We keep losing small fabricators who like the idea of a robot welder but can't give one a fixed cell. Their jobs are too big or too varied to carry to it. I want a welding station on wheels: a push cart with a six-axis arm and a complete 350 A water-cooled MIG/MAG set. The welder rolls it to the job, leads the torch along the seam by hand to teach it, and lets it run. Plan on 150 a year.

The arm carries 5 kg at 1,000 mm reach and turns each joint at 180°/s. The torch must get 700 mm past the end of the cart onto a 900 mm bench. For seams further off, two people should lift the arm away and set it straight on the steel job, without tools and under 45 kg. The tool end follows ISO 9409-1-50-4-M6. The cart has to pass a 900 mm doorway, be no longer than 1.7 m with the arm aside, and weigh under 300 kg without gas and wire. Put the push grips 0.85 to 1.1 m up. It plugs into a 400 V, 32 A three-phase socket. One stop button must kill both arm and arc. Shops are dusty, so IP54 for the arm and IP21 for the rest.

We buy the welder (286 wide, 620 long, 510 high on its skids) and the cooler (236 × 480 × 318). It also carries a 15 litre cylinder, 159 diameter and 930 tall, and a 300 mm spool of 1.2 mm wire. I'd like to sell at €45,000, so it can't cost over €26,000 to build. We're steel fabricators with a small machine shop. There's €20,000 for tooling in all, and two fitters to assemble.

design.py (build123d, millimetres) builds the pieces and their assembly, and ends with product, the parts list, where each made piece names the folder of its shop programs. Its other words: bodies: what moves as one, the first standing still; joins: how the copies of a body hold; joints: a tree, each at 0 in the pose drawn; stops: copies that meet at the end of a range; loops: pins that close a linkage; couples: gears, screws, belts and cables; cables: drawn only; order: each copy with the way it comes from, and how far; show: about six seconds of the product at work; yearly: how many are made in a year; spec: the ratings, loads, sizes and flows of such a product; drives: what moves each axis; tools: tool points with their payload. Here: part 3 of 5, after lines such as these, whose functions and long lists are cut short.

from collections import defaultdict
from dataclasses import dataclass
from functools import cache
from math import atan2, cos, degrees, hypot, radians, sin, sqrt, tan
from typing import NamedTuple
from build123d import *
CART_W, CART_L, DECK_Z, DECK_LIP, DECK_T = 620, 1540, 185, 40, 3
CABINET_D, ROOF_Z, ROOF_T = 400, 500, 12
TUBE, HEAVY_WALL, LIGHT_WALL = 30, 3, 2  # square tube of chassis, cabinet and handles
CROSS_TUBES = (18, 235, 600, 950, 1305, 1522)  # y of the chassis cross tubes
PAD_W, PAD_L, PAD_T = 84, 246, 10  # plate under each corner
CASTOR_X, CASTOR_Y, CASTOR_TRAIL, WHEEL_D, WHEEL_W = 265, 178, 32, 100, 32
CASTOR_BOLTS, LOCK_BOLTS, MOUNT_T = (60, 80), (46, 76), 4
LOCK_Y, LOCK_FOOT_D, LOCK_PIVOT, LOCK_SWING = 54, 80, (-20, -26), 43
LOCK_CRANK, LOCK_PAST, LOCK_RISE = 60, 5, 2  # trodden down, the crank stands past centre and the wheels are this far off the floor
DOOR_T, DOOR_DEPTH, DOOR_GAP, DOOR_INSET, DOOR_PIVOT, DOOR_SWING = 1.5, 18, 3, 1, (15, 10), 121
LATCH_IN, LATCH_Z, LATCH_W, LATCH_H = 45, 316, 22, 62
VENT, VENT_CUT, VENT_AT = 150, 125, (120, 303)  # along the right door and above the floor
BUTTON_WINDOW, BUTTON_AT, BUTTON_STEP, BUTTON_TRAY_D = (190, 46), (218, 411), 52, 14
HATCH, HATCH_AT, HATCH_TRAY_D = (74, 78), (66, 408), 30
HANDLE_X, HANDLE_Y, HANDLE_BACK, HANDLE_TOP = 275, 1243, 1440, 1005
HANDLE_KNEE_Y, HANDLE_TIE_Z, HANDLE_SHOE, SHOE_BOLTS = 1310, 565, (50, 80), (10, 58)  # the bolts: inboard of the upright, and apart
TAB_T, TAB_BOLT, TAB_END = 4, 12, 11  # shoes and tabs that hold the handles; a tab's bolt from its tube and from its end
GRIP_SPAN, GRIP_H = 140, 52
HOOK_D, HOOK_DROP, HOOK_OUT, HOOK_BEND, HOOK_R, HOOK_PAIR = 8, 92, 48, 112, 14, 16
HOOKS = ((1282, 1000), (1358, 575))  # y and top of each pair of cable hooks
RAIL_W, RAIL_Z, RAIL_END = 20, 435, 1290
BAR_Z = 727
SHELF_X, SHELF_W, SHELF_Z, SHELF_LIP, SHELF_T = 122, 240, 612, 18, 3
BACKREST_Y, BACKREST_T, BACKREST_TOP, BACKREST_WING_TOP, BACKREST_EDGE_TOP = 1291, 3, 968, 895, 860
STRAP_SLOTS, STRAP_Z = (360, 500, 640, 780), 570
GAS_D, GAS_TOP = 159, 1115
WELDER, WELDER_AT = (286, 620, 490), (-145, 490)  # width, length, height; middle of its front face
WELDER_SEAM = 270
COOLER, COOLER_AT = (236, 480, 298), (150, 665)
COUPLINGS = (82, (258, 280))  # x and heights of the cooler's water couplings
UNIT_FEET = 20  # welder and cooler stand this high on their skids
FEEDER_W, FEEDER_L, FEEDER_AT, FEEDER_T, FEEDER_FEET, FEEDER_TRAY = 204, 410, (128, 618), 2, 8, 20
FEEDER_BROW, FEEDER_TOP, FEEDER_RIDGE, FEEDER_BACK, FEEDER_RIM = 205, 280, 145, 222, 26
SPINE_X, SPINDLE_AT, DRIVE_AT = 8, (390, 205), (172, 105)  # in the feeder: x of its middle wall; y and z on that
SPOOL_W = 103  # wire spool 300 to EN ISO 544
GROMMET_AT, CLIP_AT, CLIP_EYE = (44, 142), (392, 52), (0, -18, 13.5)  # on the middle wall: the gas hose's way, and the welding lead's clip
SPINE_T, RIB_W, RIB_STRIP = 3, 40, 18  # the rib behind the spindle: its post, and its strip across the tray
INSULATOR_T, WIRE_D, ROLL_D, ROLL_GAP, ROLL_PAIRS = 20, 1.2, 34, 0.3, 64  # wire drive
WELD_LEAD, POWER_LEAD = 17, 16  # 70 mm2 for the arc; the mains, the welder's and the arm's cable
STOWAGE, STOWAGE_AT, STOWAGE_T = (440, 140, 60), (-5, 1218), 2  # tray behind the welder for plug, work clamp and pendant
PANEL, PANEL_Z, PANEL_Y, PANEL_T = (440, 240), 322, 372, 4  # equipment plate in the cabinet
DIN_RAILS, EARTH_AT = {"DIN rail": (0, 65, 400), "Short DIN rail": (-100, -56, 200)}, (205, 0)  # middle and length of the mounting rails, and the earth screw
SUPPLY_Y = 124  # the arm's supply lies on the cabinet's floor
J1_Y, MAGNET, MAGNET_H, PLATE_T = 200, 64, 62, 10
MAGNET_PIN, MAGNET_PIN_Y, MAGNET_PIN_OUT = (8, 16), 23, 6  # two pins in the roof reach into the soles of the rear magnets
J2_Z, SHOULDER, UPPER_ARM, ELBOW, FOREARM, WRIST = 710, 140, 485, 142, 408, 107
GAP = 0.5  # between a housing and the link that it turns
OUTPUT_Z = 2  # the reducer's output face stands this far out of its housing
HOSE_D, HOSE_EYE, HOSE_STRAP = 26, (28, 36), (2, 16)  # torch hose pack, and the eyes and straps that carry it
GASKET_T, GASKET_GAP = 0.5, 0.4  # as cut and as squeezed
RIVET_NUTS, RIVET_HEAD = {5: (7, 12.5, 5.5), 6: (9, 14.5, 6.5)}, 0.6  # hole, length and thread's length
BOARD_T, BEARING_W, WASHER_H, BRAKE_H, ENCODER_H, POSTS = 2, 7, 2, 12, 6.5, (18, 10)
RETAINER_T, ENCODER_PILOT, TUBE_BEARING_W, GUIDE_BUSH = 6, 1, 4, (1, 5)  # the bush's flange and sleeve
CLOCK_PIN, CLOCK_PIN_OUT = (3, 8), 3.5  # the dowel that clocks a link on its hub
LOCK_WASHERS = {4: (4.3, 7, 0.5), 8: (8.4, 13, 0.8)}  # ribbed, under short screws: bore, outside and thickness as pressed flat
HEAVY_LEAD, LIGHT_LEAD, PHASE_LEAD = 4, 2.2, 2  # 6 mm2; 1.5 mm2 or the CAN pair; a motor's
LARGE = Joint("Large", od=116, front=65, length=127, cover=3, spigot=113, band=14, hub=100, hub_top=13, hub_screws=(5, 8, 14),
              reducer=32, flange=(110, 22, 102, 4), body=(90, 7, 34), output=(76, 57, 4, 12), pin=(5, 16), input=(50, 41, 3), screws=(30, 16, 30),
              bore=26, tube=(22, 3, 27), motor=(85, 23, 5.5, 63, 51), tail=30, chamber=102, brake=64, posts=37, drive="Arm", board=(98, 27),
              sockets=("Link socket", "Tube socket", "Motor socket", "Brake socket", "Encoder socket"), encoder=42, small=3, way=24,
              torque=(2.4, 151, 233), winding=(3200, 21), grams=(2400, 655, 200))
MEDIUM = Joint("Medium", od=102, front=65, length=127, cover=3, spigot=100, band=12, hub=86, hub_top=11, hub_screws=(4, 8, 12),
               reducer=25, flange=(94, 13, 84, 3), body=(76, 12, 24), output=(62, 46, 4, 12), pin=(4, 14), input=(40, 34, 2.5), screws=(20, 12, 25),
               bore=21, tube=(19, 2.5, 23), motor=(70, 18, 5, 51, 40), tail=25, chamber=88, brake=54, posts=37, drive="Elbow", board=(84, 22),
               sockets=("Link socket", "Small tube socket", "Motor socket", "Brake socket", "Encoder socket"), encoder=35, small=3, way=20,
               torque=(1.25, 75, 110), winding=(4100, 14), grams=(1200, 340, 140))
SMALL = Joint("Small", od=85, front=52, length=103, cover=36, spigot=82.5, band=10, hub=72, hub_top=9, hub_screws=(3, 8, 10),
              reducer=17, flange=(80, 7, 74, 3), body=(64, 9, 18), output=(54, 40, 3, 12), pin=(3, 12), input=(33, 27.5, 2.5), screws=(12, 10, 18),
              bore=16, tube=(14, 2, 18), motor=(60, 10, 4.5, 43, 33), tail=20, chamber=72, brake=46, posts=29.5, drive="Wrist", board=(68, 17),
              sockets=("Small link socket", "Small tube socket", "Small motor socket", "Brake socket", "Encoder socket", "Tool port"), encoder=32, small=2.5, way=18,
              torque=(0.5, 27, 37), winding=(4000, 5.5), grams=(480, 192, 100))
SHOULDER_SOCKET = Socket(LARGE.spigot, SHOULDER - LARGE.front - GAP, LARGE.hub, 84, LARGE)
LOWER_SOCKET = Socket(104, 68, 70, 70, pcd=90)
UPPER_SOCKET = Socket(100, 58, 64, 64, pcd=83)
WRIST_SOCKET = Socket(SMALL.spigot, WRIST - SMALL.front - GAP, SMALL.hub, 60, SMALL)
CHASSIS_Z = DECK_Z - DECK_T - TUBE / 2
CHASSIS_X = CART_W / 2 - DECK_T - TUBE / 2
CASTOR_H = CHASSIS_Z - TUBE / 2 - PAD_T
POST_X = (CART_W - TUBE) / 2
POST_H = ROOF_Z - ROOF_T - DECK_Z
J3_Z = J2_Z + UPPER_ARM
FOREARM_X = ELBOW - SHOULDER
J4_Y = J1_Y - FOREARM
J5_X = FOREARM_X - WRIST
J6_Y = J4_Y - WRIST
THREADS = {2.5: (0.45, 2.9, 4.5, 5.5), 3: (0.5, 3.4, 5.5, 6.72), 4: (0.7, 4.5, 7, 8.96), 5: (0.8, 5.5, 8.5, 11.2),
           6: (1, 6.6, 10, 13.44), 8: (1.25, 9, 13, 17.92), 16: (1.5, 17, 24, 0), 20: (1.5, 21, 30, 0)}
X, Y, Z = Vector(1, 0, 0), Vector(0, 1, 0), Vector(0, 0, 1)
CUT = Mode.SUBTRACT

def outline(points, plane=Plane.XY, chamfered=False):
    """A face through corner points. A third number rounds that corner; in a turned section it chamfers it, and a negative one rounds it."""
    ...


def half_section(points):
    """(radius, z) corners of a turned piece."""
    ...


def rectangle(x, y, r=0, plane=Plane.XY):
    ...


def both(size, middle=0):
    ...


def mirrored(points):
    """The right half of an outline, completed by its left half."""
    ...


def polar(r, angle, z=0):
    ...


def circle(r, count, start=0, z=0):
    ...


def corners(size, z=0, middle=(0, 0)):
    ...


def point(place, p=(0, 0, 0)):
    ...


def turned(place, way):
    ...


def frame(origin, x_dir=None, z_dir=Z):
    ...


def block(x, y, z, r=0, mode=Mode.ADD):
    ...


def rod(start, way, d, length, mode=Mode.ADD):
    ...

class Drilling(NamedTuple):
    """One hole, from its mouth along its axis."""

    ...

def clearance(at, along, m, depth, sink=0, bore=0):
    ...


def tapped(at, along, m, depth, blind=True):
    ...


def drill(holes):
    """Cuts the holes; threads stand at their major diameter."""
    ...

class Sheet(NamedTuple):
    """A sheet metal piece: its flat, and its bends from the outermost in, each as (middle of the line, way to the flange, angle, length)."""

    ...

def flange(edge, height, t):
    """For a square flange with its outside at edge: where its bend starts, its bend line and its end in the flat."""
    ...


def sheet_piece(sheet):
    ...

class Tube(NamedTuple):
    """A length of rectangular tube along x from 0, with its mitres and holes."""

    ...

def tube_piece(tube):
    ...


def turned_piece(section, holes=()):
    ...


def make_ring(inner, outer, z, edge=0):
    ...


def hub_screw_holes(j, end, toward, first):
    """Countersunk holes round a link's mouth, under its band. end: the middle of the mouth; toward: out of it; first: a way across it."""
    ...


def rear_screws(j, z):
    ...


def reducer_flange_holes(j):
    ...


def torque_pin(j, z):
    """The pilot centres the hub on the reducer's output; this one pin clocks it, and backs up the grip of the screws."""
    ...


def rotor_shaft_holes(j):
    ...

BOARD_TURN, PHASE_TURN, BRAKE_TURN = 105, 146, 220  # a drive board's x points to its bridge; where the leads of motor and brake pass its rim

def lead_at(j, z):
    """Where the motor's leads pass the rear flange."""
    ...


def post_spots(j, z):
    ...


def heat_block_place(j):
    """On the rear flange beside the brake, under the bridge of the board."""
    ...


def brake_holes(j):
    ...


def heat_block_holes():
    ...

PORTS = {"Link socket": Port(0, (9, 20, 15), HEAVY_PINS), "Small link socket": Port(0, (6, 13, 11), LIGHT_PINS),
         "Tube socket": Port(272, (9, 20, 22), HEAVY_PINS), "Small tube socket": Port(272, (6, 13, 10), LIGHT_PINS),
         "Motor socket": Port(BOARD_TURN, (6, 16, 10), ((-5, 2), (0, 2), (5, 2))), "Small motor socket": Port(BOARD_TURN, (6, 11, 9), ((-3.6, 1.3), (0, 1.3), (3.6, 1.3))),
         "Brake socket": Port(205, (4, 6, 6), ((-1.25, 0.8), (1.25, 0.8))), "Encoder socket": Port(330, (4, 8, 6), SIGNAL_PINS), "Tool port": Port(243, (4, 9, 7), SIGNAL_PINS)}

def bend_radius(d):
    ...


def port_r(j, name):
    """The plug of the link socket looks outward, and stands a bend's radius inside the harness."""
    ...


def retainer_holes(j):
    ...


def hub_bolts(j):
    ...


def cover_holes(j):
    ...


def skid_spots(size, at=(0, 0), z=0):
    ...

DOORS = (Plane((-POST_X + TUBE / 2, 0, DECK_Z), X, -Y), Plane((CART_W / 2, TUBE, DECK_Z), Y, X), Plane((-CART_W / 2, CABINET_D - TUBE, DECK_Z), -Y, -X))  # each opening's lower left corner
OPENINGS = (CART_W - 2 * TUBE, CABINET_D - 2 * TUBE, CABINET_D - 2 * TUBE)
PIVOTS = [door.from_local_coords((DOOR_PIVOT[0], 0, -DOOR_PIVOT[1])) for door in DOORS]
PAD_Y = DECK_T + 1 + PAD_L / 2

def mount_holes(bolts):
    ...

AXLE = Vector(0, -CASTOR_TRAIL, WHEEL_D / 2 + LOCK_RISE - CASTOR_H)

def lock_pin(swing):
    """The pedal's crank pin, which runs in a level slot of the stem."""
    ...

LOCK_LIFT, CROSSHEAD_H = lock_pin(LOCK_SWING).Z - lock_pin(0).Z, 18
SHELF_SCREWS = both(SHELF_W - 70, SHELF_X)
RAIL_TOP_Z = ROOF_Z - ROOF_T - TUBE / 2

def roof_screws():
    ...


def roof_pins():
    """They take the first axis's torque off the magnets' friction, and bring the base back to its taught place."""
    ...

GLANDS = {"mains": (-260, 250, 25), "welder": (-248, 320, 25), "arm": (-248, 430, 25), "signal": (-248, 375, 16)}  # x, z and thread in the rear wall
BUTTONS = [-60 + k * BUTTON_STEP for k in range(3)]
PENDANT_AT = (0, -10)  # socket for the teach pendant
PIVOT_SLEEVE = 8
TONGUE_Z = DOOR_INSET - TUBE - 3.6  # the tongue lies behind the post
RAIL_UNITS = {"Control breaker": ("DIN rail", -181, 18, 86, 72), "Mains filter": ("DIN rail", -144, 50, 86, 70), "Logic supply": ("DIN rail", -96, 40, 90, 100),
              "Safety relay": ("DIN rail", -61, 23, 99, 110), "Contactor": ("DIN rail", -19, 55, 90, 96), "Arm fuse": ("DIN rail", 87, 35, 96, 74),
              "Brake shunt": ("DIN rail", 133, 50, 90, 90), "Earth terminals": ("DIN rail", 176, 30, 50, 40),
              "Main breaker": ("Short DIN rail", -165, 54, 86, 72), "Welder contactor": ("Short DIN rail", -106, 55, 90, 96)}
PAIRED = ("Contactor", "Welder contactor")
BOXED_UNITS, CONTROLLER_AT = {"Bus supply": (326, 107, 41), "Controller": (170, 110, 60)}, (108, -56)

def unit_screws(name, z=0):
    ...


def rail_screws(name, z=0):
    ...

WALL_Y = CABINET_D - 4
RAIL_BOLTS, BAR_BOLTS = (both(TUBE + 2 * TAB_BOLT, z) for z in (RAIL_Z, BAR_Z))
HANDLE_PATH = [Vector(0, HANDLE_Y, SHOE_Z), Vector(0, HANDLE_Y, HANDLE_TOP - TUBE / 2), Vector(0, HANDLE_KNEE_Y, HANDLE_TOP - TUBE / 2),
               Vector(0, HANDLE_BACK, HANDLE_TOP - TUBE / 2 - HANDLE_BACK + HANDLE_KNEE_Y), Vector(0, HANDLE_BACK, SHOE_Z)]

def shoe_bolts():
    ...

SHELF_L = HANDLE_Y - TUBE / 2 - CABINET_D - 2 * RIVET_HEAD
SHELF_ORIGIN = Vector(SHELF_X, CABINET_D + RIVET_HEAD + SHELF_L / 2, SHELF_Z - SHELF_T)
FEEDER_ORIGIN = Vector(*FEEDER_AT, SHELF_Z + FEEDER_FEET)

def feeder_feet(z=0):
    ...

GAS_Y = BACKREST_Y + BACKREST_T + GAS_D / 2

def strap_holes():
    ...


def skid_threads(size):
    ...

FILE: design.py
def make_skids(size):
    with BuildPart() as skids:
        for x in both(size[0] - 70):
            block(both(30, x), (10, size[1] - 10), (0, UNIT_FEET))
        drill(skid_threads(size))
    return skids.part


def make_welder_case():
    w, l, top = WELDER[0] / 2, WELDER[1], UNIT_FEET + WELDER[2]
    with BuildPart() as case:
        extrude(outline(mirrored([(w, UNIT_FEET, 3), (w, top - 16, 8), (w - 24, top, 8)]), Plane.XZ), -l)
        for y in (0, l):
            block(both(2 * w - 36), both(12, y), (UNIT_FEET + 18, top - 22), mode=CUT)  # sunk end panels
            for z in range(60, 300, 20):
                block(both(2 * w - 80), both(20, y), (z, z + 8), mode=CUT)  # louvres of the fan tunnel
        for x in both(2 * w - 90):
            for y in both(l - 110, l / 2):
                rod((x, y, top), -Z, 8, 1.5, CUT)  # screws of the lid
        for side in (X, -X):
            block(both(2, side.X * w), (0, l), both(1.5, WELDER_SEAM), mode=CUT)  # seam between lid and side panel
            for y in (20, l / 2, l - 20):
                for z in (UNIT_FEET + 20, WELDER_SEAM + 14):
                    rod(side * w + Vector(0, y, z), -side, 8, 1.5, CUT)  # screws of both
    return case.part


def make_welder_fittings():
    with BuildPart() as fittings:
        extrude(outline([(6, 396), (-14, 396, 3), (-34, 430, 6), (-34, 474, 4), (6, 484)], Plane.YZ.offset(52)), 68)  # hood of the mains terminals
        block((2, 36), (2, 6), (446, 474))  # rating plate
        block((6, 40), (-3, 6), (392, 406))  # fuse holders
        block((-40, -14), (-10, 6), (414, 464))  # main switch
        block((-14, 104), (-8, 6), (330, 338))  # lead clamp
        rod((-20, 6, 340), -Y, 24, 24)
        for x in both(150):
            rod((x, WELDER[1] - 6, 330), Y, 34, 26)  # output sockets
        block(both(200), (WELDER[1] - 6, WELDER[1] - 2), (380, 470))  # control panel
    return fittings.part


def make_cooler_case():
    w, l, top = COOLER[0] / 2, COOLER[1], UNIT_FEET + COOLER[2]
    with BuildPart() as case:
        extrude(rectangle(both(2 * w), (UNIT_FEET, top), 4, Plane.XZ), -l)
        rod((-19, 105, top), Z, 34, 14)  # filler cap
        extrude(outline([(190, top), (196, top + 12, 4), (300, top + 12, 4), (306, top), (292, top), (288, top + 7), (208, top + 7), (204, top)], Plane.YZ.offset(-30)), 22)  # handle
        for z in COUPLINGS[1]:
            rod((COUPLINGS[0], 0, z), -Y, 14, 14)
        for z in range(60, 240, 20):
            block(both(2 * w - 60), both(8, l), (z, z + 8), mode=CUT)  # louvres
    return case.part


def make_mains_plug():
    """IEC 60309, 32 A, five poles."""
    with BuildPart() as plug:
        extrude(rectangle(both(70), (0, 70), 24, Plane.YZ.offset(25)), 95)
        rod((0, 0, 35), X, 36, 25)  # cord grip
        rod((120, 0, 35), X, 63, 46)
        rod((124, 0, 35), X, 56, 46, CUT)
        for p in circle(15, 5):
            rod((122, p.X, 35 + p.Y), X, 6, 38)
    return plug.part


def make_work_clamp():
    """It lies on its side, with its jaws toward +x.."""
    with BuildPart() as clamp:
        extrude(outline([(0, 30, 3), (110, 16, 10), (165, 14, 4), (175, 0), (165, -14, 4), (110, -16, 10), (0, -30, 3), (0, -12, 3), (92, 0), (0, 12, 3)]), 28)
        rod((110, 0, 28), Z, 10, 2)
    return clamp.part


PENDANT, PENDANT_STOP = (214, 124, 36), (86, 36)


def make_pendant_case():
    """It lies on its back."""
    l, w, h = PENDANT
    with BuildPart() as case:
        block(both(l), both(w), (0, h), 14)
        block(both(154, -16), both(86), (h - 1, h), 1, CUT)  # screen
        block(both(70, -40), (w / 2 - 5, w / 2), (10, 26), mode=CUT)
        block(both(66, -40), (w / 2 - 5, w / 2 - 1), (12, 24))  # enabling switch
        rod((-l / 2, -40, h / 2), -X, 14, 12)  # cord grip
    return case.part


def make_pendant_stop():
    return turned_piece(half_section([(0, 0), (11, 0), (11, 12), (18, 12), (18, 20, -5), (0, 22)]))


PLUG_Y = -31  # from the stowage tray's middle


def stowage_sheet():
    """The mains lead leaves by a slot in its left end."""
    l, w, h = STOWAGE
    (x0, x1, x2), (y0, y1, y2) = flange(l / 2, h, STOWAGE_T), flange(w / 2, h, STOWAGE_T)
    with BuildSketch() as flat:
        Rectangle(2 * x2, 2 * y0)
        Rectangle(2 * x0, 2 * y2)
        with Locations((-x2, PLUG_Y)):
            SlotOverall(72, POWER_LEAD + 6, mode=CUT)
    return Sheet(flat.sketch, STOWAGE_T, [(v * y1, v, 90, 2 * x0) for v in (Y, -Y)] + [(v * x1, v, 90, 2 * y0) for v in (X, -X)])


def make_stowage_tray():
    return sheet_piece(stowage_sheet())


# ---- Wire feeder, from the middle of its tray's front edge

def feeder_tray_sheet():
    x0, x1, x2 = flange(FEEDER_W / 2 - FEEDER_T, FEEDER_TRAY, FEEDER_T)
    with BuildSketch() as flat:
        add(rectangle(both(2 * x2), (6, FEEDER_L), 3))
        with Locations(*feeder_feet()):
            Circle(THREADS[6][1] / 2, mode=CUT)
        with Locations((52, 215)):
            SlotOverall(90, 34, rotation=90, mode=CUT)
    return Sheet(flat.sketch, FEEDER_T, [(w * x1 + Y * (FEEDER_L / 2 + 3), w, 90, FEEDER_L - 6) for w in (X, -X)])


def make_feeder_tray():
    return sheet_piece(feeder_tray_sheet())


def feeder_side_sheet(side):
    """x runs back along the feeder and y up; the front, sloping and top edges are flanged inward."""
    t, rim, back = FEEDER_T, FEEDER_RIM, FEEDER_BACK
    edge = [Vector(2 * t, 0), Vector(2 * t, FEEDER_BROW), Vector(FEEDER_RIDGE, FEEDER_TOP - 2 * t), Vector(back, FEEDER_TOP - 2 * t)]
    _, line, end = flange(2 * t, 18, t)
    bends = []
    with BuildSketch() as flat:
        add(outline([*(tuple(p)[:2] for p in edge), (back, 0)]))
        add(outline([(rim, FEEDER_TRAY, 8), (rim, FEEDER_BROW - 16, 20), (FEEDER_RIDGE + 4, FEEDER_TOP - rim - 8, 20), (back - rim - 8, FEEDER_TOP - rim - 8, 14), (back - rim - 8, FEEDER_TRAY, 8)]), mode=CUT)
        with Locations(*[(back - rim / 2 - 4, z) for z in (60, 110)]):
            Circle(2.5, mode=CUT)
        for a, b in zip(edge, edge[1:]):
            way, span = (b - a).normalized().rotate(Axis.Z, 90), (b - a).length - 1
            add(rectangle((-1, end), both(span), plane=Plane((a + b) / 2, x_dir=way, z_dir=Z)))
            bends.append(((a + b) / 2 + way * line, way, -90 * side, span))
    return Sheet(flat.sketch, t, bends)


def make_feeder_right_side():
    return sheet_piece(feeder_side_sheet(1))


def make_feeder_left_side():
    return sheet_piece(feeder_side_sheet(-1))


def feeder_front_sheet():
    w = FEEDER_W / 2 - 5
    with BuildSketch() as flat:
        add(outline([(-w, 0), (w, 0), (w, 62), (SPINE_X + 16, 62, 12), (SPINE_X + 16, 172, 6), (-w, 172)]))
        for x, z, d in ((-66, 72, 15), (-26, 72, 26), (8, 46, 6)):
            with Locations((x, z)):
                Circle(d / 2, mode=CUT)
    return Sheet(flat.sketch, FEEDER_T)


def make_feeder_front():
    return sheet_piece(feeder_front_sheet())


def feeder_bar():
    return Tube(FEEDER_W - 2 * FEEDER_T, LIGHT_WALL, RAIL_W)


def make_feeder_bar():
    return tube_piece(feeder_bar())


DRIVE_SCREWS, POD_SCREWS = corners((116, 100), 0, DRIVE_AT), [Vector(44, 180), Vector(92, 204)]


def feeder_spine_sheet():
    (y, z), back = SPINDLE_AT, FEEDER_L - SPINE_T
    with BuildSketch() as flat:
        add(outline([(2 * FEEDER_T, FEEDER_T), (back, FEEDER_T), (back, z + 34), (y - 50, z + 34, 16), (y - 70, 186, 20), (130, 186, 10), (112, 220, 6), (76, 214), (2 * FEEDER_T, 172)]))
        for at, d in [(DRIVE_AT, 61), (SPINDLE_AT, 9), (GROMMET_AT, 10), (CLIP_AT, 6.6), *((p, 5.5) for p in DRIVE_SCREWS + POD_SCREWS)]:
            with Locations(at):
                Circle(d / 2, mode=CUT)
    return Sheet(flat.sketch, SPINE_T)


def make_feeder_spine():
    return sheet_piece(feeder_spine_sheet())


def feeder_rib_sheet():
    """Welded to the spine's rear edge and across the tray, it carries the spool's overhang."""
    half, right, top = FEEDER_W / 2 - 3 * FEEDER_T, SPINE_X + SPINE_T, SPINDLE_AT[1] + 34
    with BuildSketch() as flat:
        add(outline([(-half, FEEDER_T), (half, FEEDER_T), (half, RIB_STRIP), (right, RIB_STRIP, 3), (right, top), (right - RIB_W, top, 10), (right - RIB_W, 70, 40), (-half, RIB_STRIP)]))
    return Sheet(flat.sketch, SPINE_T)


def make_feeder_rib():
    return sheet_piece(feeder_rib_sheet())


def make_grommet():
    return turned_piece(half_section([(3.5, -2), (6, -2, 0.6), (6, 0), (5, 0), (5, 3), (6, 3), (6, 5, 0.6), (3.5, 5)]))


def make_lead_clip():
    """On the spine's face z = 3."""
    with BuildPart() as clip:
        block(both(14), (CLIP_EYE[1], 8), (3, 5), 1)
        rod(Vector(CLIP_EYE) - X * 7, X, WELD_LEAD + 3.8, 14)
        rod(Vector(CLIP_EYE) - X * 7, X, WELD_LEAD, 14, CUT)
        rod((0, 0, 3), Z, 6.6, 2, CUT)
    return clip.part


WIRE_Z, ROLL_GROOVE = INSULATOR_T + 34, 1.15  # the wire's line off the spine; the V that leaves it standing out of the roll by the gap
TORCH_SOCKET = Vector(8, DRIVE_AT[1], WIRE_Z)
DRIVE_ROLLS = [Vector(x, DRIVE_AT[1] - ROLL_D / 2 + WIRE_D / 2 - ROLL_GAP, INSULATOR_T) for x in both(ROLL_PAIRS, DRIVE_AT[0])]
PRESSURE_ROLLS = [p + Y * (ROLL_D + ROLL_GAP) for p in DRIVE_ROLLS]


def make_torch_plug():
    """Central connector, M33 x 2.."""
    return turned_piece(half_section([(1, 0), (16.5, 0), (16.5, -12), (21, -12, 1), (21, 12, 1), (17, 14), (HOSE_D / 2 + 2, 60, 1), (1, 60)]))


def drive_threads():
    return [tapped(p + Z * SPINE_T, Z, 5, 9) for p in DRIVE_SCREWS]


def drive_key(mode):
    block(both(24, DRIVE_AT[0]), both(90, DRIVE_AT[1]), both(12, SPINE_T + INSULATOR_T), 4, mode)


def make_drive_insulator():
    """The screws end in it, so that no metal joins the live plate to the frame."""
    x, y = DRIVE_AT
    with BuildPart() as insulator:
        block(both(140, x), both(128, y), (SPINE_T, SPINE_T + INSULATOR_T), 16)
        drive_key(Mode.ADD)
        drill(drive_threads())
    return insulator.part


def make_wire_drive_plate():
    """In the spine's coordinates, on the insulator; the wire runs along x at the height of the drive's middle."""
    (x, y), z = DRIVE_AT, INSULATOR_T
    with BuildPart() as plate:
        block(both(140, x), both(128, y), (z + SPINE_T, z + 22), 16)
        for drive, pressure in zip(DRIVE_ROLLS, PRESSURE_ROLLS):
            block(both(52, drive.X), (y + 38, y + 52), (z + 22, z + 46), 5)  # sprung pressure arm
            block(both(14, drive.X), (pressure.Y - 7, y + 40), (z + 44.3, z + 49), 3)
            rod(pressure + Z * 22, Z, 10, 23)  # its axle
            rod((x + 1.85 * (drive.X - x), y + 30, z + 36), Y, 18, 48)  # tensioner
            rod(drive + Z * 8, Z, 12.2, 15, CUT)
        for start, length in ((x + 51, 23), (x - 13, 26), (24, x - 75)):
            rod((start, y, WIRE_Z), X, 9, length)  # wire guides
        for start in (x + 54, x - 6, x - 68):
            block((start, start + 12), both(10, y), (z + 22, WIRE_Z))
        rod(TORCH_SOCKET, X, 33, 13)
        rod(TORCH_SOCKET + X * 13, X, 40, 21)
        block((14, x - 60), (y + 58, y + 76), (z + 16, z + 46), 3)  # upper stay
        block((22, 34), (y, y + 60), (z + 26, z + 42))
        rod(TORCH_SOCKET, X, 2, FEEDER_L, CUT)
        drive_key(CUT)
    return plate.part


def make_drive_roll():
    r, v = ROLL_D / 2, WIRE_Z - INSULATOR_T
    return turned_piece(half_section([(0, 8), (6, 8), (6, 22.3), (r, 22.3), (r, v - ROLL_GROOVE), (r - ROLL_GROOVE, v), (r, v + ROLL_GROOVE), (r, 44), (9, 44), (9, 52, -2), (0, 52)]))


def make_pressure_roll():
    return make_ring(10.1, ROLL_D, (22.3, 44), 0.4)


def make_feed_motor():
    with BuildPart() as motor:
        revolve(half_section([(0, 3), (30, 3), (30, -22), (46, -22, 2), (46, -56, -8), (20, -60), (20, -68, 2), (0, -68)]), Axis.Z)
        block(both(132), both(116), (-4, 0), 8)
        drill([clearance(p - Vector(DRIVE_AT) - Z * 4, Z, 5, 4) for p in DRIVE_SCREWS])
    return motor.part


def pod_threads():
    return [tapped(p, -Z, 5, 9) for p in POD_SCREWS]


def make_feeder_pod():
    """Control head with its three knobs and the gas valve; on the spine's face z = 0."""
    face = Plane((62, 222, -47), x_dir=polar(1, 28), z_dir=polar(1, 118))
    with BuildPart() as pod:
        extrude(outline([(10, 194, 8), (26, 160, 6), (126, 190, 8), (112, 248, 8)]), -94)
        for x, y, d in ((-26, 14, 30), (22, -14, 24), (24, 24, 18)):
            add(face * Solid.make_cylinder(d / 2, 16, Plane((x, y, -3))))
        drill(pod_threads())
    return pod.part


def spindle_thread():
    return [tapped((0, 0, 3), Z, 8, 16)]


def make_spindle_axle():
    return turned_piece(half_section([(0, 3), (16, 3), (16, 8), (10, 8), (10, SPOOL_W + 25), (18, SPOOL_W + 25), (18, SPOOL_W + 33, 2), (0, SPOOL_W + 33)]), spindle_thread())


def make_spindle_hub():
    """Takes a 300 mm spool with a 52 mm bore, behind a nut."""
    with BuildPart() as hub:
        revolve(half_section([(10.1, 8.1), (46, 8.1), (46, 13), (25.5, 13), (25.5, SPOOL_W + 13), (38, SPOOL_W + 13), (38, SPOOL_W + 24.9, 2), (10.1, SPOOL_W + 24.9)]), Axis.Z)
        with Locations((0, 0, 13 + SPOOL_W / 2)):
            with PolarLocations(25.5, 6):
                Box(8, 9, SPOOL_W - 10, mode=CUT)
    return hub.part


# ---------------------------------------------------------------- Putting it together

PLACES, BODIES, JOINS, ORDER, CABLES = defaultdict(list), defaultdict(list, cart=[]), [], [], []
JOINTS, STOPS, LOOPS, COUPLES, DRIVES, SCREWS, DOWELS = [], [], [], [], [], {}, {}


def xyz(v):
    return [round(c, 3) for c in Vector(v)]


def fit(piece, place, body="cart"):
    """Places a copy, and gives its name."""
    PLACES[piece].append(place)
    BODIES[body].append(f"{piece}-{len(PLACES[piece])}")
    return BODIES[body][-1]


def put(steps, copies, way=None, travel=60):
    """way: where the copies come from, or a list of moves from their place outward."""
    way_in = {"path": [xyz(move) for move in way]} if isinstance(way, list) else {"from": xyz(way), "travel": travel} if way else {}
    steps.append({"put": [copies] if isinstance(copies, str) else list(copies), **way_in})
    return copies


def add_piece(steps, piece, place, way=None, travel=60, body="cart", **joins):
    """Places a copy in a step of its own; joins: kind = the copy or copies that it is joined to."""
    copy = put(steps, fit(piece, place, body), way, travel)
    for kind, others in joins.items():
        JOINS.extend([copy, other, kind] for other in ([others] if isinstance(others, str) else others))
    return copy


def group(steps, name, inner, way, travel):
    steps.append({"group": name, "steps": inner})
    put(steps, "@" + name, way, travel)

def screw_in(steps, standard, m, length, place, holes, body="cart", sunk=0, then=None):
    """A screw in each hole, its head on the hole's mouth or on the floor of its counterbore. then: the moves that bring it clear."""
    name = f"{dict(ISO4762='Cap', ISO7380='Button', ISO10642='Countersunk', ISO4017='Hexagon')[standard]} screw M{m}x{length}"
    SCREWS[name], by_way = (standard, m, length), defaultdict(list)
    for h in holes:
        seat = h.at + h.along * (h.bore[1] if h.bore else sunk)
        moves = [turned(place, -h.along) * (length + 6), *(then(h) if then else ())]
        by_way[tuple(tuple(xyz(move)) for move in moves)].append(fit(name, place * frame(seat, z_dir=-h.along), body))
    for moves, copies in by_way.items():
        put(steps, copies, list(moves) if then else Vector(moves[0]).normalized(), length + 6)


def screw_in_locked(steps, standard, m, length, place, holes, body="cart", then=None):
    """Screws whose grip is too short to keep their preload, each on a lock washer. All holes run the same way."""
    out, lift = turned(place, -holes[0].along), length + 6
    washers = [fit(f"Lock washer M{m}", place * frame(h.at, z_dir=-h.along), body) for h in holes]
    put(steps, washers, [out * lift, *then(holes[0])] if then else out, lift)
    screw_in(steps, standard, m, length, place, holes, body, -LOCK_WASHERS[m][2], then)


def mouths(points, along):
    return [Drilling(Vector(p), along, 0, 0) for p in points]


def set_rivet_nuts(m, seats, carriers):
    """seats: each nut's place on its wall, with the way that its head looks."""
    for (at, way), carrier in zip(seats, carriers):
        add_piece(ORDER, f"Rivet nut M{m}", frame(at, z_dir=way), way, 16, crimp=carrier)


def bolt_through(place, holes, grip, length, screws_from, *nuts_from):
    """M6 screws with lock nuts behind a grip."""
    screw_in(ORDER, "ISO7380", 6, length, place, holes, then=lambda h: screws_from)
    for h in holes:
        add_piece(ORDER, "Lock nut M6", place * frame(h.at + h.along * grip, z_dir=h.along), [turned(place, h.along) * 20, *nuts_from])


def press_dowel(steps, size, place, at, out, carrier, body="cart"):
    """at: its inner end; out: the way that it stands."""
    name = "Dowel {}x{}".format(*size)
    DOWELS[name] = size
    add_piece(steps, name, place * frame(at, z_dir=out), turned(place, out), size[1] + 4, body, press=carrier)


def hinge(name, on, moves, at, axis, **more):
    JOINTS.append({"name": name, "type": "hinge", "on": on, "moves": moves, "at": xyz(at), "axis": xyz(axis), **more})


def stop(joint, at, *copies):
    STOPS.append({"joint": joint, "at": at, "between": list(copies)})


def route(place, body, *stations):
    """Points of a cable on one body, each with the way that the cable runs there."""
    return [[body, xyz(point(place, p)), xyz(turned(place, Vector(way).normalized()))] for p, way in stations]


def backward(run):
    return [[body, p, [-c for c in way], *more] for body, p, way, *more in reversed(run)]


def cable(d, run, finish="black rubber"):
    CABLES.append({"d": d, "finish": finish, "through": run})


HERE, STOWAGE_PLACE = Location(), Pos(*STOWAGE_AT, DECK_Z)
# Earth tabs on rear wall, roof and doors
WALL_TAB, ROOF_TAB = frame((250, WALL_Y, 340), X, -Y), frame((230, 300, ROOF_Z - ROOF_T), X, -Z)
DOOR_TABS = [door.location * frame((36, 30, -DOOR_INSET - DOOR_T), X, -Z) for door in DOORS]


def weld_frame():
    steps = ORDER
    deck = add_piece(steps, "Deck", Pos(0, CART_L / 2, DECK_Z - DECK_T))
    longs = [add_piece(steps, "Long tube", frame((x, 2 * DECK_T, CHASSIS_Z), Y), -Z, weld=deck) for x in both(2 * CHASSIS_X)]
    crosses = [add_piece(steps, "Cross tube", Pos(TUBE / 2 - CHASSIS_X, y, CHASSIS_Z), -Z, weld=[deck, *longs]) for y in CROSS_TUBES]
    for side, long in zip((-1, 1), longs):
        for y, turn, under in ((PAD_Y, 0, crosses[:2]), (CART_L - PAD_Y, 180, crosses[-2:])):
            add_piece(steps, "Castor pad", Location((side * CASTOR_X, y, CASTOR_H), (0, 0, turn)), -Z, weld=[long, *under])
    posts = []
    for p in corners((2 * POST_X, CABINET_D - TUBE), DECK_Z, (0, CABINET_D / 2)):  # left front, left rear, right front, right rear
        posts.append(add_piece(steps, "Post", frame(p, Z, X), Z, weld=deck))
        add_piece(steps, "Post plug", Pos(p + Z * (POST_H - PAD_T - 5)), Z, weld=posts[-1])
    door_posts = ((posts[0], posts[2]), (posts[2], posts[3]), (posts[1], posts[0]))
    for door, width, name, ends in zip(DOORS, OPENINGS, ("Front rail", "Side top rail", "Side top rail"), door_posts):
        add_piece(steps, name, frame(door.from_local_coords((0, RAIL_TOP_Z - DECK_Z, -TUBE / 2)), door.x_dir), Z, weld=ends)
        add_piece(steps, "Door stop", door.location * Pos(width, LATCH_Z - DECK_Z + 75, -DOOR_INSET - DOOR_DEPTH - 3), door.z_dir, weld=ends[1])
    rail = add_piece(steps, "Rear rail", Pos(-OPENINGS[0] / 2, CABINET_D - TUBE / 2, RAIL_TOP_Z), Z, weld=[posts[1], posts[3]])
    wall = add_piece(steps, "Rear wall", frame((0, WALL_Y, 0), X, -Y) * Pos(0, 0, -2), Y, weld=[posts[1], posts[3], deck])
    add_piece(steps, "Earth tab", WALL_TAB, -Y, weld=wall)
    for p in corners((PANEL[0] - 24, PANEL[1] - 20)):
        add_piece(steps, "Weld spacer", frame((p.X, WALL_Y, PANEL_Z + p.Y), X, -Y), -Y, weld=wall)
    backrest = add_piece(steps, "Backrest", frame((0, BACKREST_Y, 0), -X, Y), Y, 260, weld=deck)
    stays = [add_piece(steps, "Backrest stay", frame((x, HANDLE_Y + TUBE / 2, BAR_Z), Y), -Y, weld=backrest) for x in both(50)]
    bar = add_piece(steps, "Cross bar", Pos(TUBE / 2 + TAB_T - HANDLE_X, HANDLE_Y, BAR_Z), -Y, weld=stays)
    for side, post in ((-X, posts[1]), (X, posts[3])):
        add_piece(steps, "Bar plate", frame(side * (HANDLE_X - TUBE / 2 - TAB_T) + Vector(0, HANDLE_Y, BAR_Z), Y, side), side, weld=bar)
        rail = add_piece(steps, "Side rail", frame(side * (CART_W - RAIL_W) / 2 + Vector(0, CABINET_D, RAIL_Z), Y), side, weld=post)
        for up in (Z, -Z):
            add_piece(steps, "Rail tab", frame(side * (HANDLE_X + TUBE / 2) + Vector(0, HANDLE_Y, RAIL_Z) + up * TUBE / 2, up.cross(side), side), up, weld=rail)
    add_piece(steps, "Stowage tray", STOWAGE_PLACE, Z, 100, weld=deck)


def fit_handles():
    """Each is welded aside, slid in from the rear, and bolted to deck, side rail and cross bar."""
    for side, name in ((-X, "left handle"), (X, "right handle")):
        steps, across = [], side * HANDLE_X
        places = [frame(a + across, b - a, X) for a, b in zip(HANDLE_PATH, HANDLE_PATH[1:])]
        front = add_piece(steps, "Front upright", places[0])
        tie = add_piece(steps, "Handle tie", frame(across + Vector(0, HANDLE_Y + TUBE / 2, HANDLE_TIE_Z), Y), side, weld=front)
        rear = add_piece(steps, "Rear upright", places[3], Y, weld=tie)
        top = add_piece(steps, "Handle top", places[1], Z, weld=front)
        add_piece(steps, "Handle slope", places[2], Y + Z, weld=[top, rear])
        for y, upright in ((HANDLE_Y, front), (HANDLE_BACK, rear)):
            add_piece(steps, "Handle shoe", frame(across + Vector(0, y, DECK_Z), side), -Z, weld=upright)
        for (y, z), carrier in zip(HOOKS, (top, tie)):
            for dy in both(HOOK_PAIR):
                add_piece(steps, "Cable hook", frame(side * (HANDLE_X + TUBE / 2 + HOOK_D / 2) + Vector(0, y + dy, z), side), side, weld=carrier)
        group(ORDER, name, steps, Y, 360)
        bolt_through(HERE, mouths([p for p in shoe_bolts() if p.X * side.X > 0], -Z), TAB_T + DECK_T, 14, [], -side * 70, -Z * CASTOR_H)
        for heights, outside in ((RAIL_BOLTS, TAB_T), (BAR_BOLTS, 0)):
            bolt_through(HERE, mouths([across + side * (TUBE / 2 + outside) + Vector(0, HANDLE_Y, z) for z in heights], -side), TUBE + TAB_T, 45, [], -Y * 60, Z * 600)


def fit_running_gear():
    for k, (side, rear) in enumerate(((-1, 0), (1, 0), (-1, 1), (1, 1)), 1):
        place = Pos(side * CASTOR_X, CART_L - CASTOR_Y if rear else CASTOR_Y, CASTOR_H)
        put(ORDER, [fit("Castor plate", place), fit("Castor fork", place, f"fork {k}"), fit("Castor wheel", place * frame(AXLE, Y, X), f"wheel {k}")], -Z)
        screw_in_locked(ORDER, "ISO4762", 8, 12, place, mount_holes(CASTOR_BOLTS), then=lambda h: [-Z * CASTOR_H])
        hinge(f"swivel {k}", "cart", f"fork {k}", place.position, Z)
        hinge(f"wheel {k}", f"fork {k}", f"wheel {k}", point(place, AXLE), X)
        place = frame((side * CASTOR_X, CART_L - LOCK_Y if rear else LOCK_Y, CASTOR_H), X * side)
        body, pedal, stem, _ = put(ORDER, [fit("Floor lock body", place), fit("Floor lock pedal", place, f"pedal {k}"), fit("Floor lock stem", place, f"foot {k}"),
                                           fit("Floor lock foot", place, f"foot {k}")], -Z)
        screw_in_locked(ORDER, "ISO4762", 8, 12, place, mount_holes(LOCK_BOLTS))
        hinge(f"pedal {k}", "cart", f"pedal {k}", point(place, (LOCK_PIVOT[0], 0, LOCK_PIVOT[1])), turned(place, -Y), range=[0, LOCK_SWING], holds_by=[body, pedal])
        JOINTS.append({"name": f"foot {k}", "type": "slide", "on": "cart", "moves": f"foot {k}", "at": xyz(place.position), "axis": xyz(Z),
                       "range": [round(lock_pin(LOCK_PAST).Z - lock_pin(0).Z, 2), round(LOCK_LIFT, 2)]})
        LOOPS.append({"between": [f"foot {k}", f"pedal {k}"], "type": "slot", "at": xyz(point(place, lock_pin(0))), "axis": xyz(Y), "along": xyz(X)})
        stop(f"pedal {k}", 0, pedal, stem)
        stop(f"pedal {k}", LOCK_SWING, stem, body)


PANEL_FACE = frame((0, PANEL_Y, PANEL_Z), X, -Y)
BOXED_PLACES = {"Bus supply": Pos(0, SUPPLY_Y, DECK_Z), "Controller": PANEL_FACE * Pos(CONTROLLER_AT)}
RIGHT_DOOR_FACE = DOORS[1].location * Pos(0, 0, -DOOR_INSET)
BUTTON_FACE = RIGHT_DOOR_FACE * Pos(BUTTON_AT[0], BUTTON_AT[1] - DECK_Z, -BUTTON_TRAY_D)
HATCH_FLOOR = DOORS[2].location * Pos(HATCH_AT[0], HATCH_AT[1] - DECK_Z, -DOOR_INSET - DOOR_T - HATCH_TRAY_D)


def rail_place(name, second=False):
    rail, x, w, *_ = RAIL_UNITS[name]
    return PANEL_FACE * Pos(x + second * (w + 3), DIN_RAILS[rail][1])


def fit_boxed_unit(steps, name):
    add_piece(steps, name, BOXED_PLACES[name], turned(BOXED_PLACES[name], Z), 360)
    screw_in_locked(steps, "ISO7380", 4, 6, BOXED_PLACES[name], mouths(unit_screws(name, 2), -Z))


def fit_cabinet():
    set_rivet_nuts(5, [(p, Z) for p in PIVOTS], ["Deck-1"] * 3)
    set_rivet_nuts(5, [(p + Z * (POST_H - TUBE), -Z) for p in PIVOTS], ("Front rail-1", "Side top rail-1", "Side top rail-2"))
    set_rivet_nuts(6, [((x, CABINET_D, RAIL_TOP_Z), Y) for x in SHELF_SCREWS], ["Rear rail-1"] * 2)
    set_rivet_nuts(6, [((x, HANDLE_Y - TUBE / 2, BAR_Z), -Y) for x in SHELF_SCREWS], ["Cross bar-1"] * 2)
    for x, z, d in GLANDS.values():
        add_piece(ORDER, f"Gland M{d}", frame((x, WALL_Y + 2, z), X, Y), Y, 20)
        add_piece(ORDER, f"Gland nut M{d}", frame((x, WALL_Y, z), X, -Y), -Y, WALL_Y + 20)
    steps = []
    add_piece(steps, "Equipment plate", PANEL_FACE * Pos(0, 0, -PANEL_T))
    for name, (x, y, _) in DIN_RAILS.items():
        add_piece(steps, name, PANEL_FACE * Pos(x, y), -Y)
        screw_in_locked(steps, "ISO7380", 4, 6, PANEL_FACE * Pos(x, y), mouths(rail_screws(name, 1), -Z))
    for name, (rail, *_) in RAIL_UNITS.items():
        for k in range(1 + (name in PAIRED)):
            add_piece(steps, name, rail_place(name, k), -Y, 20, snap=rail + "-1")
    fit_boxed_unit(steps, "Controller")
    add_piece(steps, "Earth lug", PANEL_FACE * Pos(EARTH_AT), -Y)
    add_piece(steps, "Toothed washer", PANEL_FACE * Pos(*EARTH_AT, 1), -Y)
    screw_in(steps, "ISO7380", 4, 6, PANEL_FACE * Pos(EARTH_AT), mouths([Z * 1.5], -Z))
    group(ORDER, "switchgear", steps, -Y, 420)
    screw_in(ORDER, "ISO7380", 6, 12, PANEL_FACE, mouths(corners((PANEL[0] - 24, PANEL[1] - 20)), -Z))
    fit_boxed_unit(ORDER, "Bus supply")
    for k, (door, name, post) in enumerate(zip(DOORS, ("Front door", "Right door", "Left door"), ("Post-1", "Post-3", "Post-2"))):
        body, face, steps = name.lower(), door.location * Pos(0, 0, -DOOR_INSET), []
        pan = add_piece(steps, name, face * Pos(0, 0, -DOOR_T), body=body)
        add_piece(steps, "Earth tab", DOOR_TABS[k], -door.z_dir, body=body, weld=pan)
        if k == 1:
            add_piece(steps, "Button tray", BUTTON_FACE * Pos(0, 0, -DOOR_T), -door.z_dir, body=body, weld=pan)
            for x, button in zip(BUTTONS, ("Start button", "Stop button", "Alarm lamp")):
                add_piece(steps, button, BUTTON_FACE * Pos(x, 0), door.z_dir, body=body)
                add_piece(steps, "Button nut", BUTTON_FACE * Pos(x, 0, -DOOR_T - 3), -door.z_dir, body=body)
            add_piece(steps, "Filter fan", face * Pos(VENT_AT[0], VENT_AT[1] - DECK_Z), door.z_dir, body=body, snap=pan)
        if k == 2:
            add_piece(steps, "Hatch tray", HATCH_FLOOR, -door.z_dir, body=body, weld=pan)
            add_piece(steps, "Pendant socket", HATCH_FLOOR * Pos(*PENDANT_AT, DOOR_T), door.z_dir, body=body)
            add_piece(steps, "Gland nut M16", HATCH_FLOOR * Pos(*PENDANT_AT, -5), -door.z_dir, body=body)
        place = face * Pos(OPENINGS[k] - LATCH_IN, LATCH_Z - DECK_Z)
        latch, spindle = put(steps, [fit("Latch body", place, body), fit("Latch spindle", place, body + " latch")], door.z_dir)
        JOINS.append([latch, pan, "snap"])
        add_piece(ORDER, "Door washer", Pos(PIVOTS[k]), Z, 10)
        group(ORDER, body, steps, door.z_dir, 120)
        out_by_roof = [-door.z_dir * 50, Z * (POST_H + 40)]
        for z, way in ((0, Z), (POST_H - TUBE, -Z)):
            seat = frame(PIVOTS[k] + Z * z + way * RIVET_HEAD, z_dir=way)
            add_piece(ORDER, "Pivot sleeve", seat, [way * 14, *out_by_roof])
            screw_in(ORDER, "ISO7380", 5, 20, seat, mouths([Z * PIVOT_SLEEVE], -Z), then=lambda h: out_by_roof)
        add_piece(ORDER, "Latch tongue", place, [-door.z_dir * 8, -door.x_dir * 60 - door.z_dir * 30, Z * POST_H], body=body + " latch")
        screw_in_locked(ORDER, "ISO7380", 4, 6, place, mouths([Z * TONGUE_Z], Z), body + " latch", then=lambda h: [Z * POST_H])
        hinge(body + " latch", body, body + " latch", place.position, door.z_dir, holds_by=[latch, spindle])
        hinge(body, "cart", body, PIVOTS[k], -Z, range=[0, DOOR_SWING], after={body + " latch": -90})
        stop(body, 0, pan, f"Door stop-{k + 1}")
        stop(body, DOOR_SWING, pan, post)
    place = Pos(0, CABINET_D / 2, ROOF_Z - ROOF_T)
    steps = []
    roof = add_piece(steps, "Roof", place)
    add_piece(steps, "Earth tab", ROOF_TAB, -Z, weld=roof)
    for h in roof_pins():
        press_dowel(steps, MAGNET_PIN, place, h.at + Z * (MAGNET_PIN_OUT - MAGNET_PIN[1]), Z, roof)
    group(ORDER, "roof", steps, Z, 60)
    screw_in(ORDER, "ISO10642", 8, 25, place, roof_screws(), sunk=0.05)


SPINE = Pos(FEEDER_ORIGIN) * frame((SPINE_X, 0, 0), Y, X)


def fit_feeder():
    steps, place, half = [], Pos(FEEDER_ORIGIN), FEEDER_W / 2
    tray = add_piece(steps, "Feeder tray", place)
    sides = [add_piece(steps, name, place * frame((x, 0, 0), Y, X), way, weld=tray) for name, x, way in (("Feeder right side", half - FEEDER_T, X), ("Feeder left side", -half, -X))]
    front = add_piece(steps, "Feeder front", place * frame((0, 2 * FEEDER_T, 0), X, -Y), -Z, 180, weld=sides)
    spine = add_piece(steps, "Feeder spine", SPINE, Z, 260, weld=[tray, front])
    add_piece(steps, "Feeder rib", place * frame((0, FEEDER_L, 0), X, -Y), Y, weld=[tray, spine])
    slope = (Vector(0, FEEDER_RIDGE, FEEDER_TOP - 2 * FEEDER_T) - Vector(0, 2 * FEEDER_T, FEEDER_BROW)).normalized()
    add_piece(steps, "Feeder bar", place * frame((FEEDER_T - half, FEEDER_BACK - 22, FEEDER_TOP - 2 * FEEDER_T - RAIL_W / 2), X, -Y), Y, weld=sides)
    ridge = Vector(FEEDER_T - half, FEEDER_RIDGE, FEEDER_TOP - 2 * FEEDER_T) - slope * 20 - X.cross(slope) * RAIL_W / 2
    add_piece(steps, "Feeder bar", place * frame(ridge, X, slope), -X.cross(slope), 40, weld=sides)
    put(ORDER, [fit("Feeder foot", place * Pos(p)) for p in feeder_feet(-FEEDER_FEET)], Z)
    group(ORDER, "feeder frame", steps, Z, 320)
    bolt_through(place, mouths(feeder_feet(FEEDER_T), -Z), FEEDER_T + FEEDER_FEET + SHELF_T, 20, [Z * 300], X * 280)
    steps, from_behind = ORDER, [Y * 160, Z * 400]
    add_piece(steps, "Grommet", SPINE * Pos(GROMMET_AT), X)
    add_piece(steps, "Feeder pod", SPINE, [Vector(0, 60, -50), *from_behind])
    screw_in(steps, "ISO4762", 5, 10, SPINE, mouths([p + Z * 3 for p in POD_SCREWS], -Z), then=lambda h: [X * 320])
    rolls = [fit("Drive roll", SPINE * Pos(p), f"drive roll {k}") for k, p in enumerate(DRIVE_ROLLS, 1)]
    idlers = [fit("Pressure roll", SPINE * Pos(p), f"pressure roll {k}") for k, p in enumerate(PRESSURE_ROLLS, 1)]
    put(steps, [fit("Drive insulator", SPINE), fit("Wire drive plate", SPINE), *rolls, *idlers], [X * 4, Y * 300, Z * 400])
    motor = add_piece(steps, "Feed motor", SPINE * Pos(DRIVE_AT), [-X * 34, *from_behind])
    screw_in(steps, "ISO4762", 5, 14, SPINE, mouths([p - Z * 4 for p in DRIVE_SCREWS], Z), then=lambda h: [-X * 55, *from_behind])
    add_piece(steps, "Lead clip", SPINE * Pos(CLIP_AT), X)
    bolt_through(SPINE * Pos(CLIP_AT), mouths([Z * 5], -Z), 5, 12, [Z * 60], Z * 300)
    add_piece(steps, "Torch plug", SPINE * frame(TORCH_SOCKET, Z, -X), -Y, 40)
    axle, hub = put(steps, [fit("Spindle axle", SPINE * Pos(SPINDLE_AT)), fit("Spindle hub", SPINE * Pos(SPINDLE_AT), "spool hub")], X)
    screw_in_locked(steps, "ISO4762", 8, 16, SPINE, mouths([SPINDLE_AT], Z))
    for k, (drive, pressure) in enumerate(zip(DRIVE_ROLLS, PRESSURE_ROLLS), 1):
        hinge(f"wire feed {k}", "cart", f"drive roll {k}", point(SPINE, drive), X)
        hinge(f"pressure roll {k}", "cart", f"pressure roll {k}", point(SPINE, pressure), X)
    hinge("spool", "cart", "spool hub", point(SPINE, SPINDLE_AT), X, holds_by=[axle, hub])
    # 22 m of wire a minute on 34 mm rolls, with a push of 105 N. One 80 W motor gives 1.8 N m to both rolls through the unit's gears; each is listed with half
    DRIVES.extend({"joint": f"wire feed {k}", "by": [motor, roll], "rated": 0.9, "peak": 2, "speed": 1240, "brake": False} for k, roll in enumerate(rolls, 1))


MAINS_PLUG, WORK_CLAMP, PENDANT_PLACE = (STOWAGE_PLACE * Pos(x, y, STOWAGE_T) for x, y in ((-214, PLUG_Y), (-180, 36), (108, 0)))


def fit_welding_set():
    for side in (-1, 1):
        add_piece(ORDER, "Rail plug", frame((side * (CART_W - RAIL_W) / 2, RAIL_END, RAIL_Z), X, Y), Y, 20, press=f"Side rail-{1 + (side > 0)}")
        slope = frame((HANDLE_PATH[2] + HANDLE_PATH[3]) / 2 + X * side * HANDLE_X, HANDLE_PATH[3] - HANDLE_PATH[2], Y + Z)
        add_piece(ORDER, "Push grip", slope * Pos(0, 0, TUBE / 2), Y + Z)
        screw_in(ORDER, "ISO7380", 6, 14, slope, mouths([(x, 0, TUBE / 2 - LIGHT_WALL) for x in both(GRIP_SPAN)], Z), then=lambda h: [-(Y + Z) * 20, -X * side * 80])
    for name, size, at, parts in (("Welder", WELDER, WELDER_AT, ("case", "fittings", "skids")), ("Cooler", COOLER, COOLER_AT, ("case", "skids"))):
        place = Pos(*at, DECK_Z)
        put(ORDER, [fit(f"{name} {part}", place) for part in parts], Z, 560)
        screw_in_locked(ORDER, "ISO4017", 8, 16, place, mouths(skid_spots(size, z=-DECK_T), Z))
    pendant = [fit("Pendant case", PENDANT_PLACE), fit("Pendant stop", PENDANT_PLACE * Pos(*PENDANT_STOP, PENDANT[2]))]
    over_cooler = [Z * 340, X * 20, -Y * 62, X * 600]
    for stowed, way in (([fit("Mains plug", MAINS_PLUG)], Z), ([fit("Work clamp", WORK_CLAMP)], over_cooler), (pendant, over_cooler)):
        put(ORDER, stowed, way, 100)
        JOINS.append([stowed[0], "Stowage tray-1", "rests"])
    add_piece(ORDER, "Shelf", Pos(SHELF_ORIGIN), Z, 200)
    inside = both(SHELF_L - 2 * SHELF_T, SHELF_ORIGIN.Y)
    screw_in(ORDER, "ISO4017", 6, 20, HERE, mouths([(x, inside[0], RAIL_TOP_Z) for x in SHELF_SCREWS], -Y) + mouths([(x, inside[1], BAR_Z) for x in SHELF_SCREWS], Y))
    fit_feeder()
    add_piece(ORDER, "Strap", Pos(0, GAS_Y, STRAP_Z), Y, 120)
    bolt_through(Pos(0, GAS_Y, STRAP_Z), strap_holes(), 2 + BACKREST_T, 12, [], Z * 460)
    gas = [fit("Gas cylinder", Pos(0, GAS_Y, DECK_Z)), fit("Gas valve", Pos(0, GAS_Y, GAS_TOP))]
    put(ORDER, gas, Z, 820)  # in use it is set in from behind with the buckle open
    JOINS.append([gas[0], "Deck-1", "rests"])


# Each axis: size, housing, its front face, the way its output looks, the way its spigot looks, body of the housing, body of the output, range
AXES = {"J1": (LARGE, "Base housing", (0, J1_Y, J2_Z - LARGE.front), -Z, -X, "shoulder", "cart", [-175, 175]),
        "J2": (LARGE, "Shoulder housing", (LARGE.front - SHOULDER, J1_Y, J2_Z), X, Z, "upper arm", "shoulder", [-175, 175]),
        "J3": (MEDIUM, "Elbow housing", (MEDIUM.front - SHOULDER, J1_Y, J3_Z), X, -Z, "upper arm", "forearm", [-245, 65]),
        "J4": (SMALL, "Wrist housing", (FOREARM_X - SMALL.front, J4_Y, J3_Z), -X, Y, "forearm", "wrist 1", [-175, 175]),
        "J5": (SMALL, "Wrist housing", (J5_X, J4_Y - SMALL.front, J3_Z), -Y, X, "wrist 1", "wrist 2", [-175, 175]),
        "J6": (SMALL, "Wrist housing", (J5_X, J6_Y, J3_Z - SMALL.front), -Z, Y, "wrist 2", "flange", [-360, 360])}
SOCKETS = {"Base housing": SHOULDER_SOCKET, "Shoulder housing": LOWER_SOCKET, "Elbow housing": UPPER_SOCKET, "Wrist housing": WRIST_SOCKET}


def axis_frame(name):
    _, _, origin, out, side, *_ = AXES[name]
    return frame(origin, side, out)


def hub_frame(name):
    """The three wrist housings are alike, so the fifth axis's zero lies a quarter turn on."""
    return axis_frame(name) * Rot(0, 0, 90 * (name == "J5"))


def port_at(j, name, height=0):
    return polar(port_r(j, name), PORTS[name].angle, j.board_z - BOARD_T - height)


def arch(a, b, r, crown):
    """Stations from under a to under b, by two bends of radius r."""
    way = Vector(b.X - a.X, b.Y - a.Y).normalized()
    start, end = Vector(a.X, a.Y, crown), Vector(b.X, b.Y, crown)
    return [(start + Z * r, -Z), (start + way * r, way), (end - way * r, way), (end + Z * r, Z)]


def wire_joint(j, place, body):
    """Motor and brake leads pass the board's rim and arch over to their plugs, with enough slack to draw them."""
    motor, face = j.sockets[2], j.board_z - BOARD_T
    top, windings = port_at(j, motor, PORTS[motor].size[2]), j.stack_end - j.motor[2]
    for k, ((pin, _), phase, colour) in enumerate(zip(PORTS[motor].pins[::-1], circle(1.2, 3, PHASE_TURN - 120), ("brown", "black", "grey"))):
        notch = polar(j.board[0] / 2 - PHASE_LEAD / 2 + 0.3, PHASE_TURN, j.board_z) + polar(1.1 * PHASE_LEAD * (k - 1), PHASE_TURN + 90)
        plug, r = top + polar(pin, BOARD_TURN + 90), bend_radius(PHASE_LEAD) + 1.1 * PHASE_LEAD * k
        cable(PHASE_LEAD, route(place, body, (lead_at(j, windings) + phase, -Z), (lead_at(j, j.web) + phase, -Z), (notch, -Z), *arch(notch, plug, r, top.Z - r)), colour + " plastic")
    out, rim, plug = polar(1, BRAKE_TURN), polar(j.chamber / 2 - 1, BRAKE_TURN, j.board_z), port_at(j, "Brake socket", PORTS["Brake socket"].size[2])
    cable(1.5, route(place, body, (out * j.brake / 2 + Z * (j.web - 5), out), (rim, -Z), *arch(rim, plug, 4.6, plug.Z - 4.6)), "red plastic")
    out = polar(1, PORTS["Encoder socket"].angle)
    cable(1.5, route(place, body, (out * j.encoder / 2 + Z * (face - 5.5), out), (port_at(j, "Encoder socket", 4.5) - out * 2, out)), "grey plastic")


def fit_output(steps, name):
    """Pin and cable tube are pressed into the hub on the bench; the hub then slides onto the reducer's output."""
    j, _, _, out, _, _, moving, _ = AXES[name]
    place, size, inner = hub_frame(name), j.name, []
    hub = add_piece(inner, f"{size} hub", place, body=moving)
    pin = torque_pin(j, OUTPUT_Z)
    add_piece(inner, f"{size} diamond pin", place * frame(pin, Vector(pin.X, pin.Y)), -out, j.pin[1], moving, press=hub)
    tube = add_piece(inner, f"{size} cable tube", place, -out, 20, moving, press=hub)
    add_piece(inner, f"{size} guide bush", place * Pos(0, 0, j.hub_top), out, 10, moving, press=tube)
    press_dowel(inner, CLOCK_PIN, place, (0, j.clock_r, j.hub_top + CLOCK_PIN_OUT - CLOCK_PIN[1]), Z, hub, moving)
    group(steps, name + " output", inner, out, j.length + 20)
    screw_in(steps, "ISO4762", j.output[2], j.screws[1], place, hub_bolts(j), moving)
    return tube


def fit_tail(steps, name, tube):
    """Retainer, tube bearing and output encoder go on as one; the bearing centres them before the screws are tightened."""
    j, _, _, out, _, fixed, moving, _ = AXES[name]
    place, size, inner = axis_frame(name), j.name, []
    retainer, seat = add_piece(inner, f"{j.drive} retainer", place, body=fixed), place * Pos(0, 0, j.encoder_z - TUBE_BEARING_W)
    race, _ = put(inner, [fit(f"{size} tube bearing outer ring", seat, fixed), fit(f"{size} tube bearing inner ring", seat, moving)], out, 15)
    _, collar = put(inner, [fit(f"{size} output encoder body", place, fixed), fit(f"{size} output encoder hub", place, moving)], out, 15)
    JOINS.extend([[race, retainer, "press"], [collar, tube, "glue"]])
    screw_in(inner, "ISO4762", 2.5, 8, place, retainer_holes(j)[3:], fixed)
    group(steps, name + " tail", inner, -out, 60)
    screw_in(steps, "ISO4762", j.small, 10, place, retainer_holes(j)[:3], fixed)
    add_piece(steps, f"{size} guide bush", place * frame(Z * j.tube_end, X, -Z), -out, 10, moving, press=tube)


def joint_module(name):
    """One joint, built aside from the housing out to both ends; gives its steps."""
    j, housing_name, _, out, side, fixed, moving, limits = AXES[name]
    place, size, rotor, steps, unit, reach = axis_frame(name), j.name, name + " rotor", [], [], j.length + 20
    case = add_piece(steps, housing_name, place, body=fixed)
    stack, _ = put(steps, [fit(f"{size} stator stack", place, fixed), fit(f"{size} stator windings", place, fixed)], out, reach)
    JOINS.append([stack, case, "glue"])
    _, output, wave = put(unit, [fit(f"{size} reducer case", place, fixed), fit(f"{size} reducer output", hub_frame(name), moving), fit(f"{size} wave generator", place, rotor)])
    shaft = add_piece(unit, f"{size} rotor shaft", place, -out, body=rotor)
    screw_in(unit, "ISO4762", j.input[2], j.screws[2], place, rotor_shaft_holes(j), rotor)
    magnets = add_piece(unit, f"{size} rotor", place, -out, body=rotor, glue=shaft)
    seat = place * Pos(0, 0, j.bearing_top - BEARING_W)
    inner, _ = put(unit, [fit(f"{size} bearing inner ring", seat, rotor), fit(f"{size} bearing outer ring", seat, fixed)], -out)
    JOINS.append([inner, shaft, "press"])
    group(steps, name + " gear unit", unit, out, reach)
    screw_in(steps, "ISO4762", j.flange[3], j.screws[0], place, reducer_flange_holes(j), fixed)
    add_piece(steps, f"{size} seal", place, out, 20, fixed, press=case)
    add_piece(steps, f"{size} wave washer", place * Pos(0, 0, j.lip), -out, body=fixed)
    plate = add_piece(steps, f"{size} rear flange", place, -out, body=fixed)
    add_piece(steps, "Lead bush", place * Pos(lead_at(j, j.web)), -out, body=fixed, press=plate)
    screw_in(steps, "ISO4762", j.small, 12, place, mouths(rear_screws(j, j.web), Z), fixed)
    put(steps, [fit(f"{size} brake body", place, fixed), fit(f"{size} brake disc", place, rotor)], -out)
    screw_in(steps, "ISO4762", 2.5, 16, place, brake_holes(j), fixed)
    add_piece(steps, f"{size} encoder ring", place, -out, body=rotor, press=shaft)  # with the hub still off, an anvil bears on the wave generator's front end
    tube = fit_output(steps, name)
    if j is not SMALL:
        bridge = add_piece(steps, "Heat block", place * heat_block_place(j), -out, body=fixed)
        screw_in(steps, "ISO4762", 2.5, 16, place * heat_block_place(j), heat_block_holes(), fixed)
        add_piece(steps, "Gap pad", place * heat_block_place(j), -out, body=fixed, glue=bridge)
    put(steps, [fit(f"Standoff M{j.small}x{POSTS[0]}", place * frame(p, z_dir=-Z), fixed) for p in post_spots(j, j.web)], -out)
    board_steps = []
    board = add_piece(board_steps, f"{j.drive} drive board", place * frame(Z * j.board_z, polar(1, BOARD_TURN), -Z), body=fixed)
    for port in j.sockets:
        add_piece(board_steps, port, place * frame(port_at(j, port), -polar(1, PORTS[port].angle), -Z), -out, 10, fixed, solder=board)
    group(steps, name + " board", board_steps, -out, 60)
    put(steps, [fit(f"Standoff M{j.small}x{POSTS[1]}", place * frame(p, z_dir=-Z), fixed) for p in post_spots(j, j.board_z - BOARD_T)], -out)
    fit_tail(steps, name, tube)
    parent, child = (moving, fixed) if name in ("J1", "J2") else (fixed, moving)
    axis = -out if name == "J1" else out
    hinge(name, parent, child, place.position, axis, range=limits)
    hinge(rotor, fixed, rotor, place.position, out if name != "J2" else -out)
    COUPLES.append({"follows": rotor, "drive": name, "ratio": -100, "between": [wave, output], "unit": True})
    DRIVES.append({"joint": name, "by": [stack, magnets], "rated": j.torque[1], "peak": j.torque[2], "speed": 180, "brake": True})
    wire_joint(j, place, fixed)
    return steps


def close_joint(steps, name):
    j, _, _, out, _, fixed, *_ = AXES[name]
    face = axis_frame(name) * frame(-Z * j.length, X, -Z)
    add_piece(steps, f"{j.name} gasket", face, -out, 30, fixed)
    add_piece(steps, f"{j.name} cover", face * Pos(0, 0, GASKET_GAP), -out, 50, fixed)
    screw_in(steps, *(("ISO4762", 2.5, 35) if j is SMALL else ("ISO10642", 3, 8)), face * Pos(0, 0, GASKET_GAP), [h._replace(bore=()) if h.sink else h for h in cover_holes(j)], fixed, sunk=0.05)


def fasten_hub(steps, j, place, body, band, seat):
    """The screws from a link's mouth into a hub, and the band over them."""
    m, _, length = j.hub_screws
    screw_in(steps, "ISO10642", m, length, place, hub_screw_holes(j, Z * GAP, -Z, X), body, sunk=0.35)
    add_piece(steps, band, place, body=body, press=seat)
    steps[-1]["in_place"] = "opened"


def side_by_side(place, body, across, *stations):
    """Stations of the harness: a route, and the way across its three leads."""
    return [(*station, turned(place, across)) for station in route(place, body, *stations)]
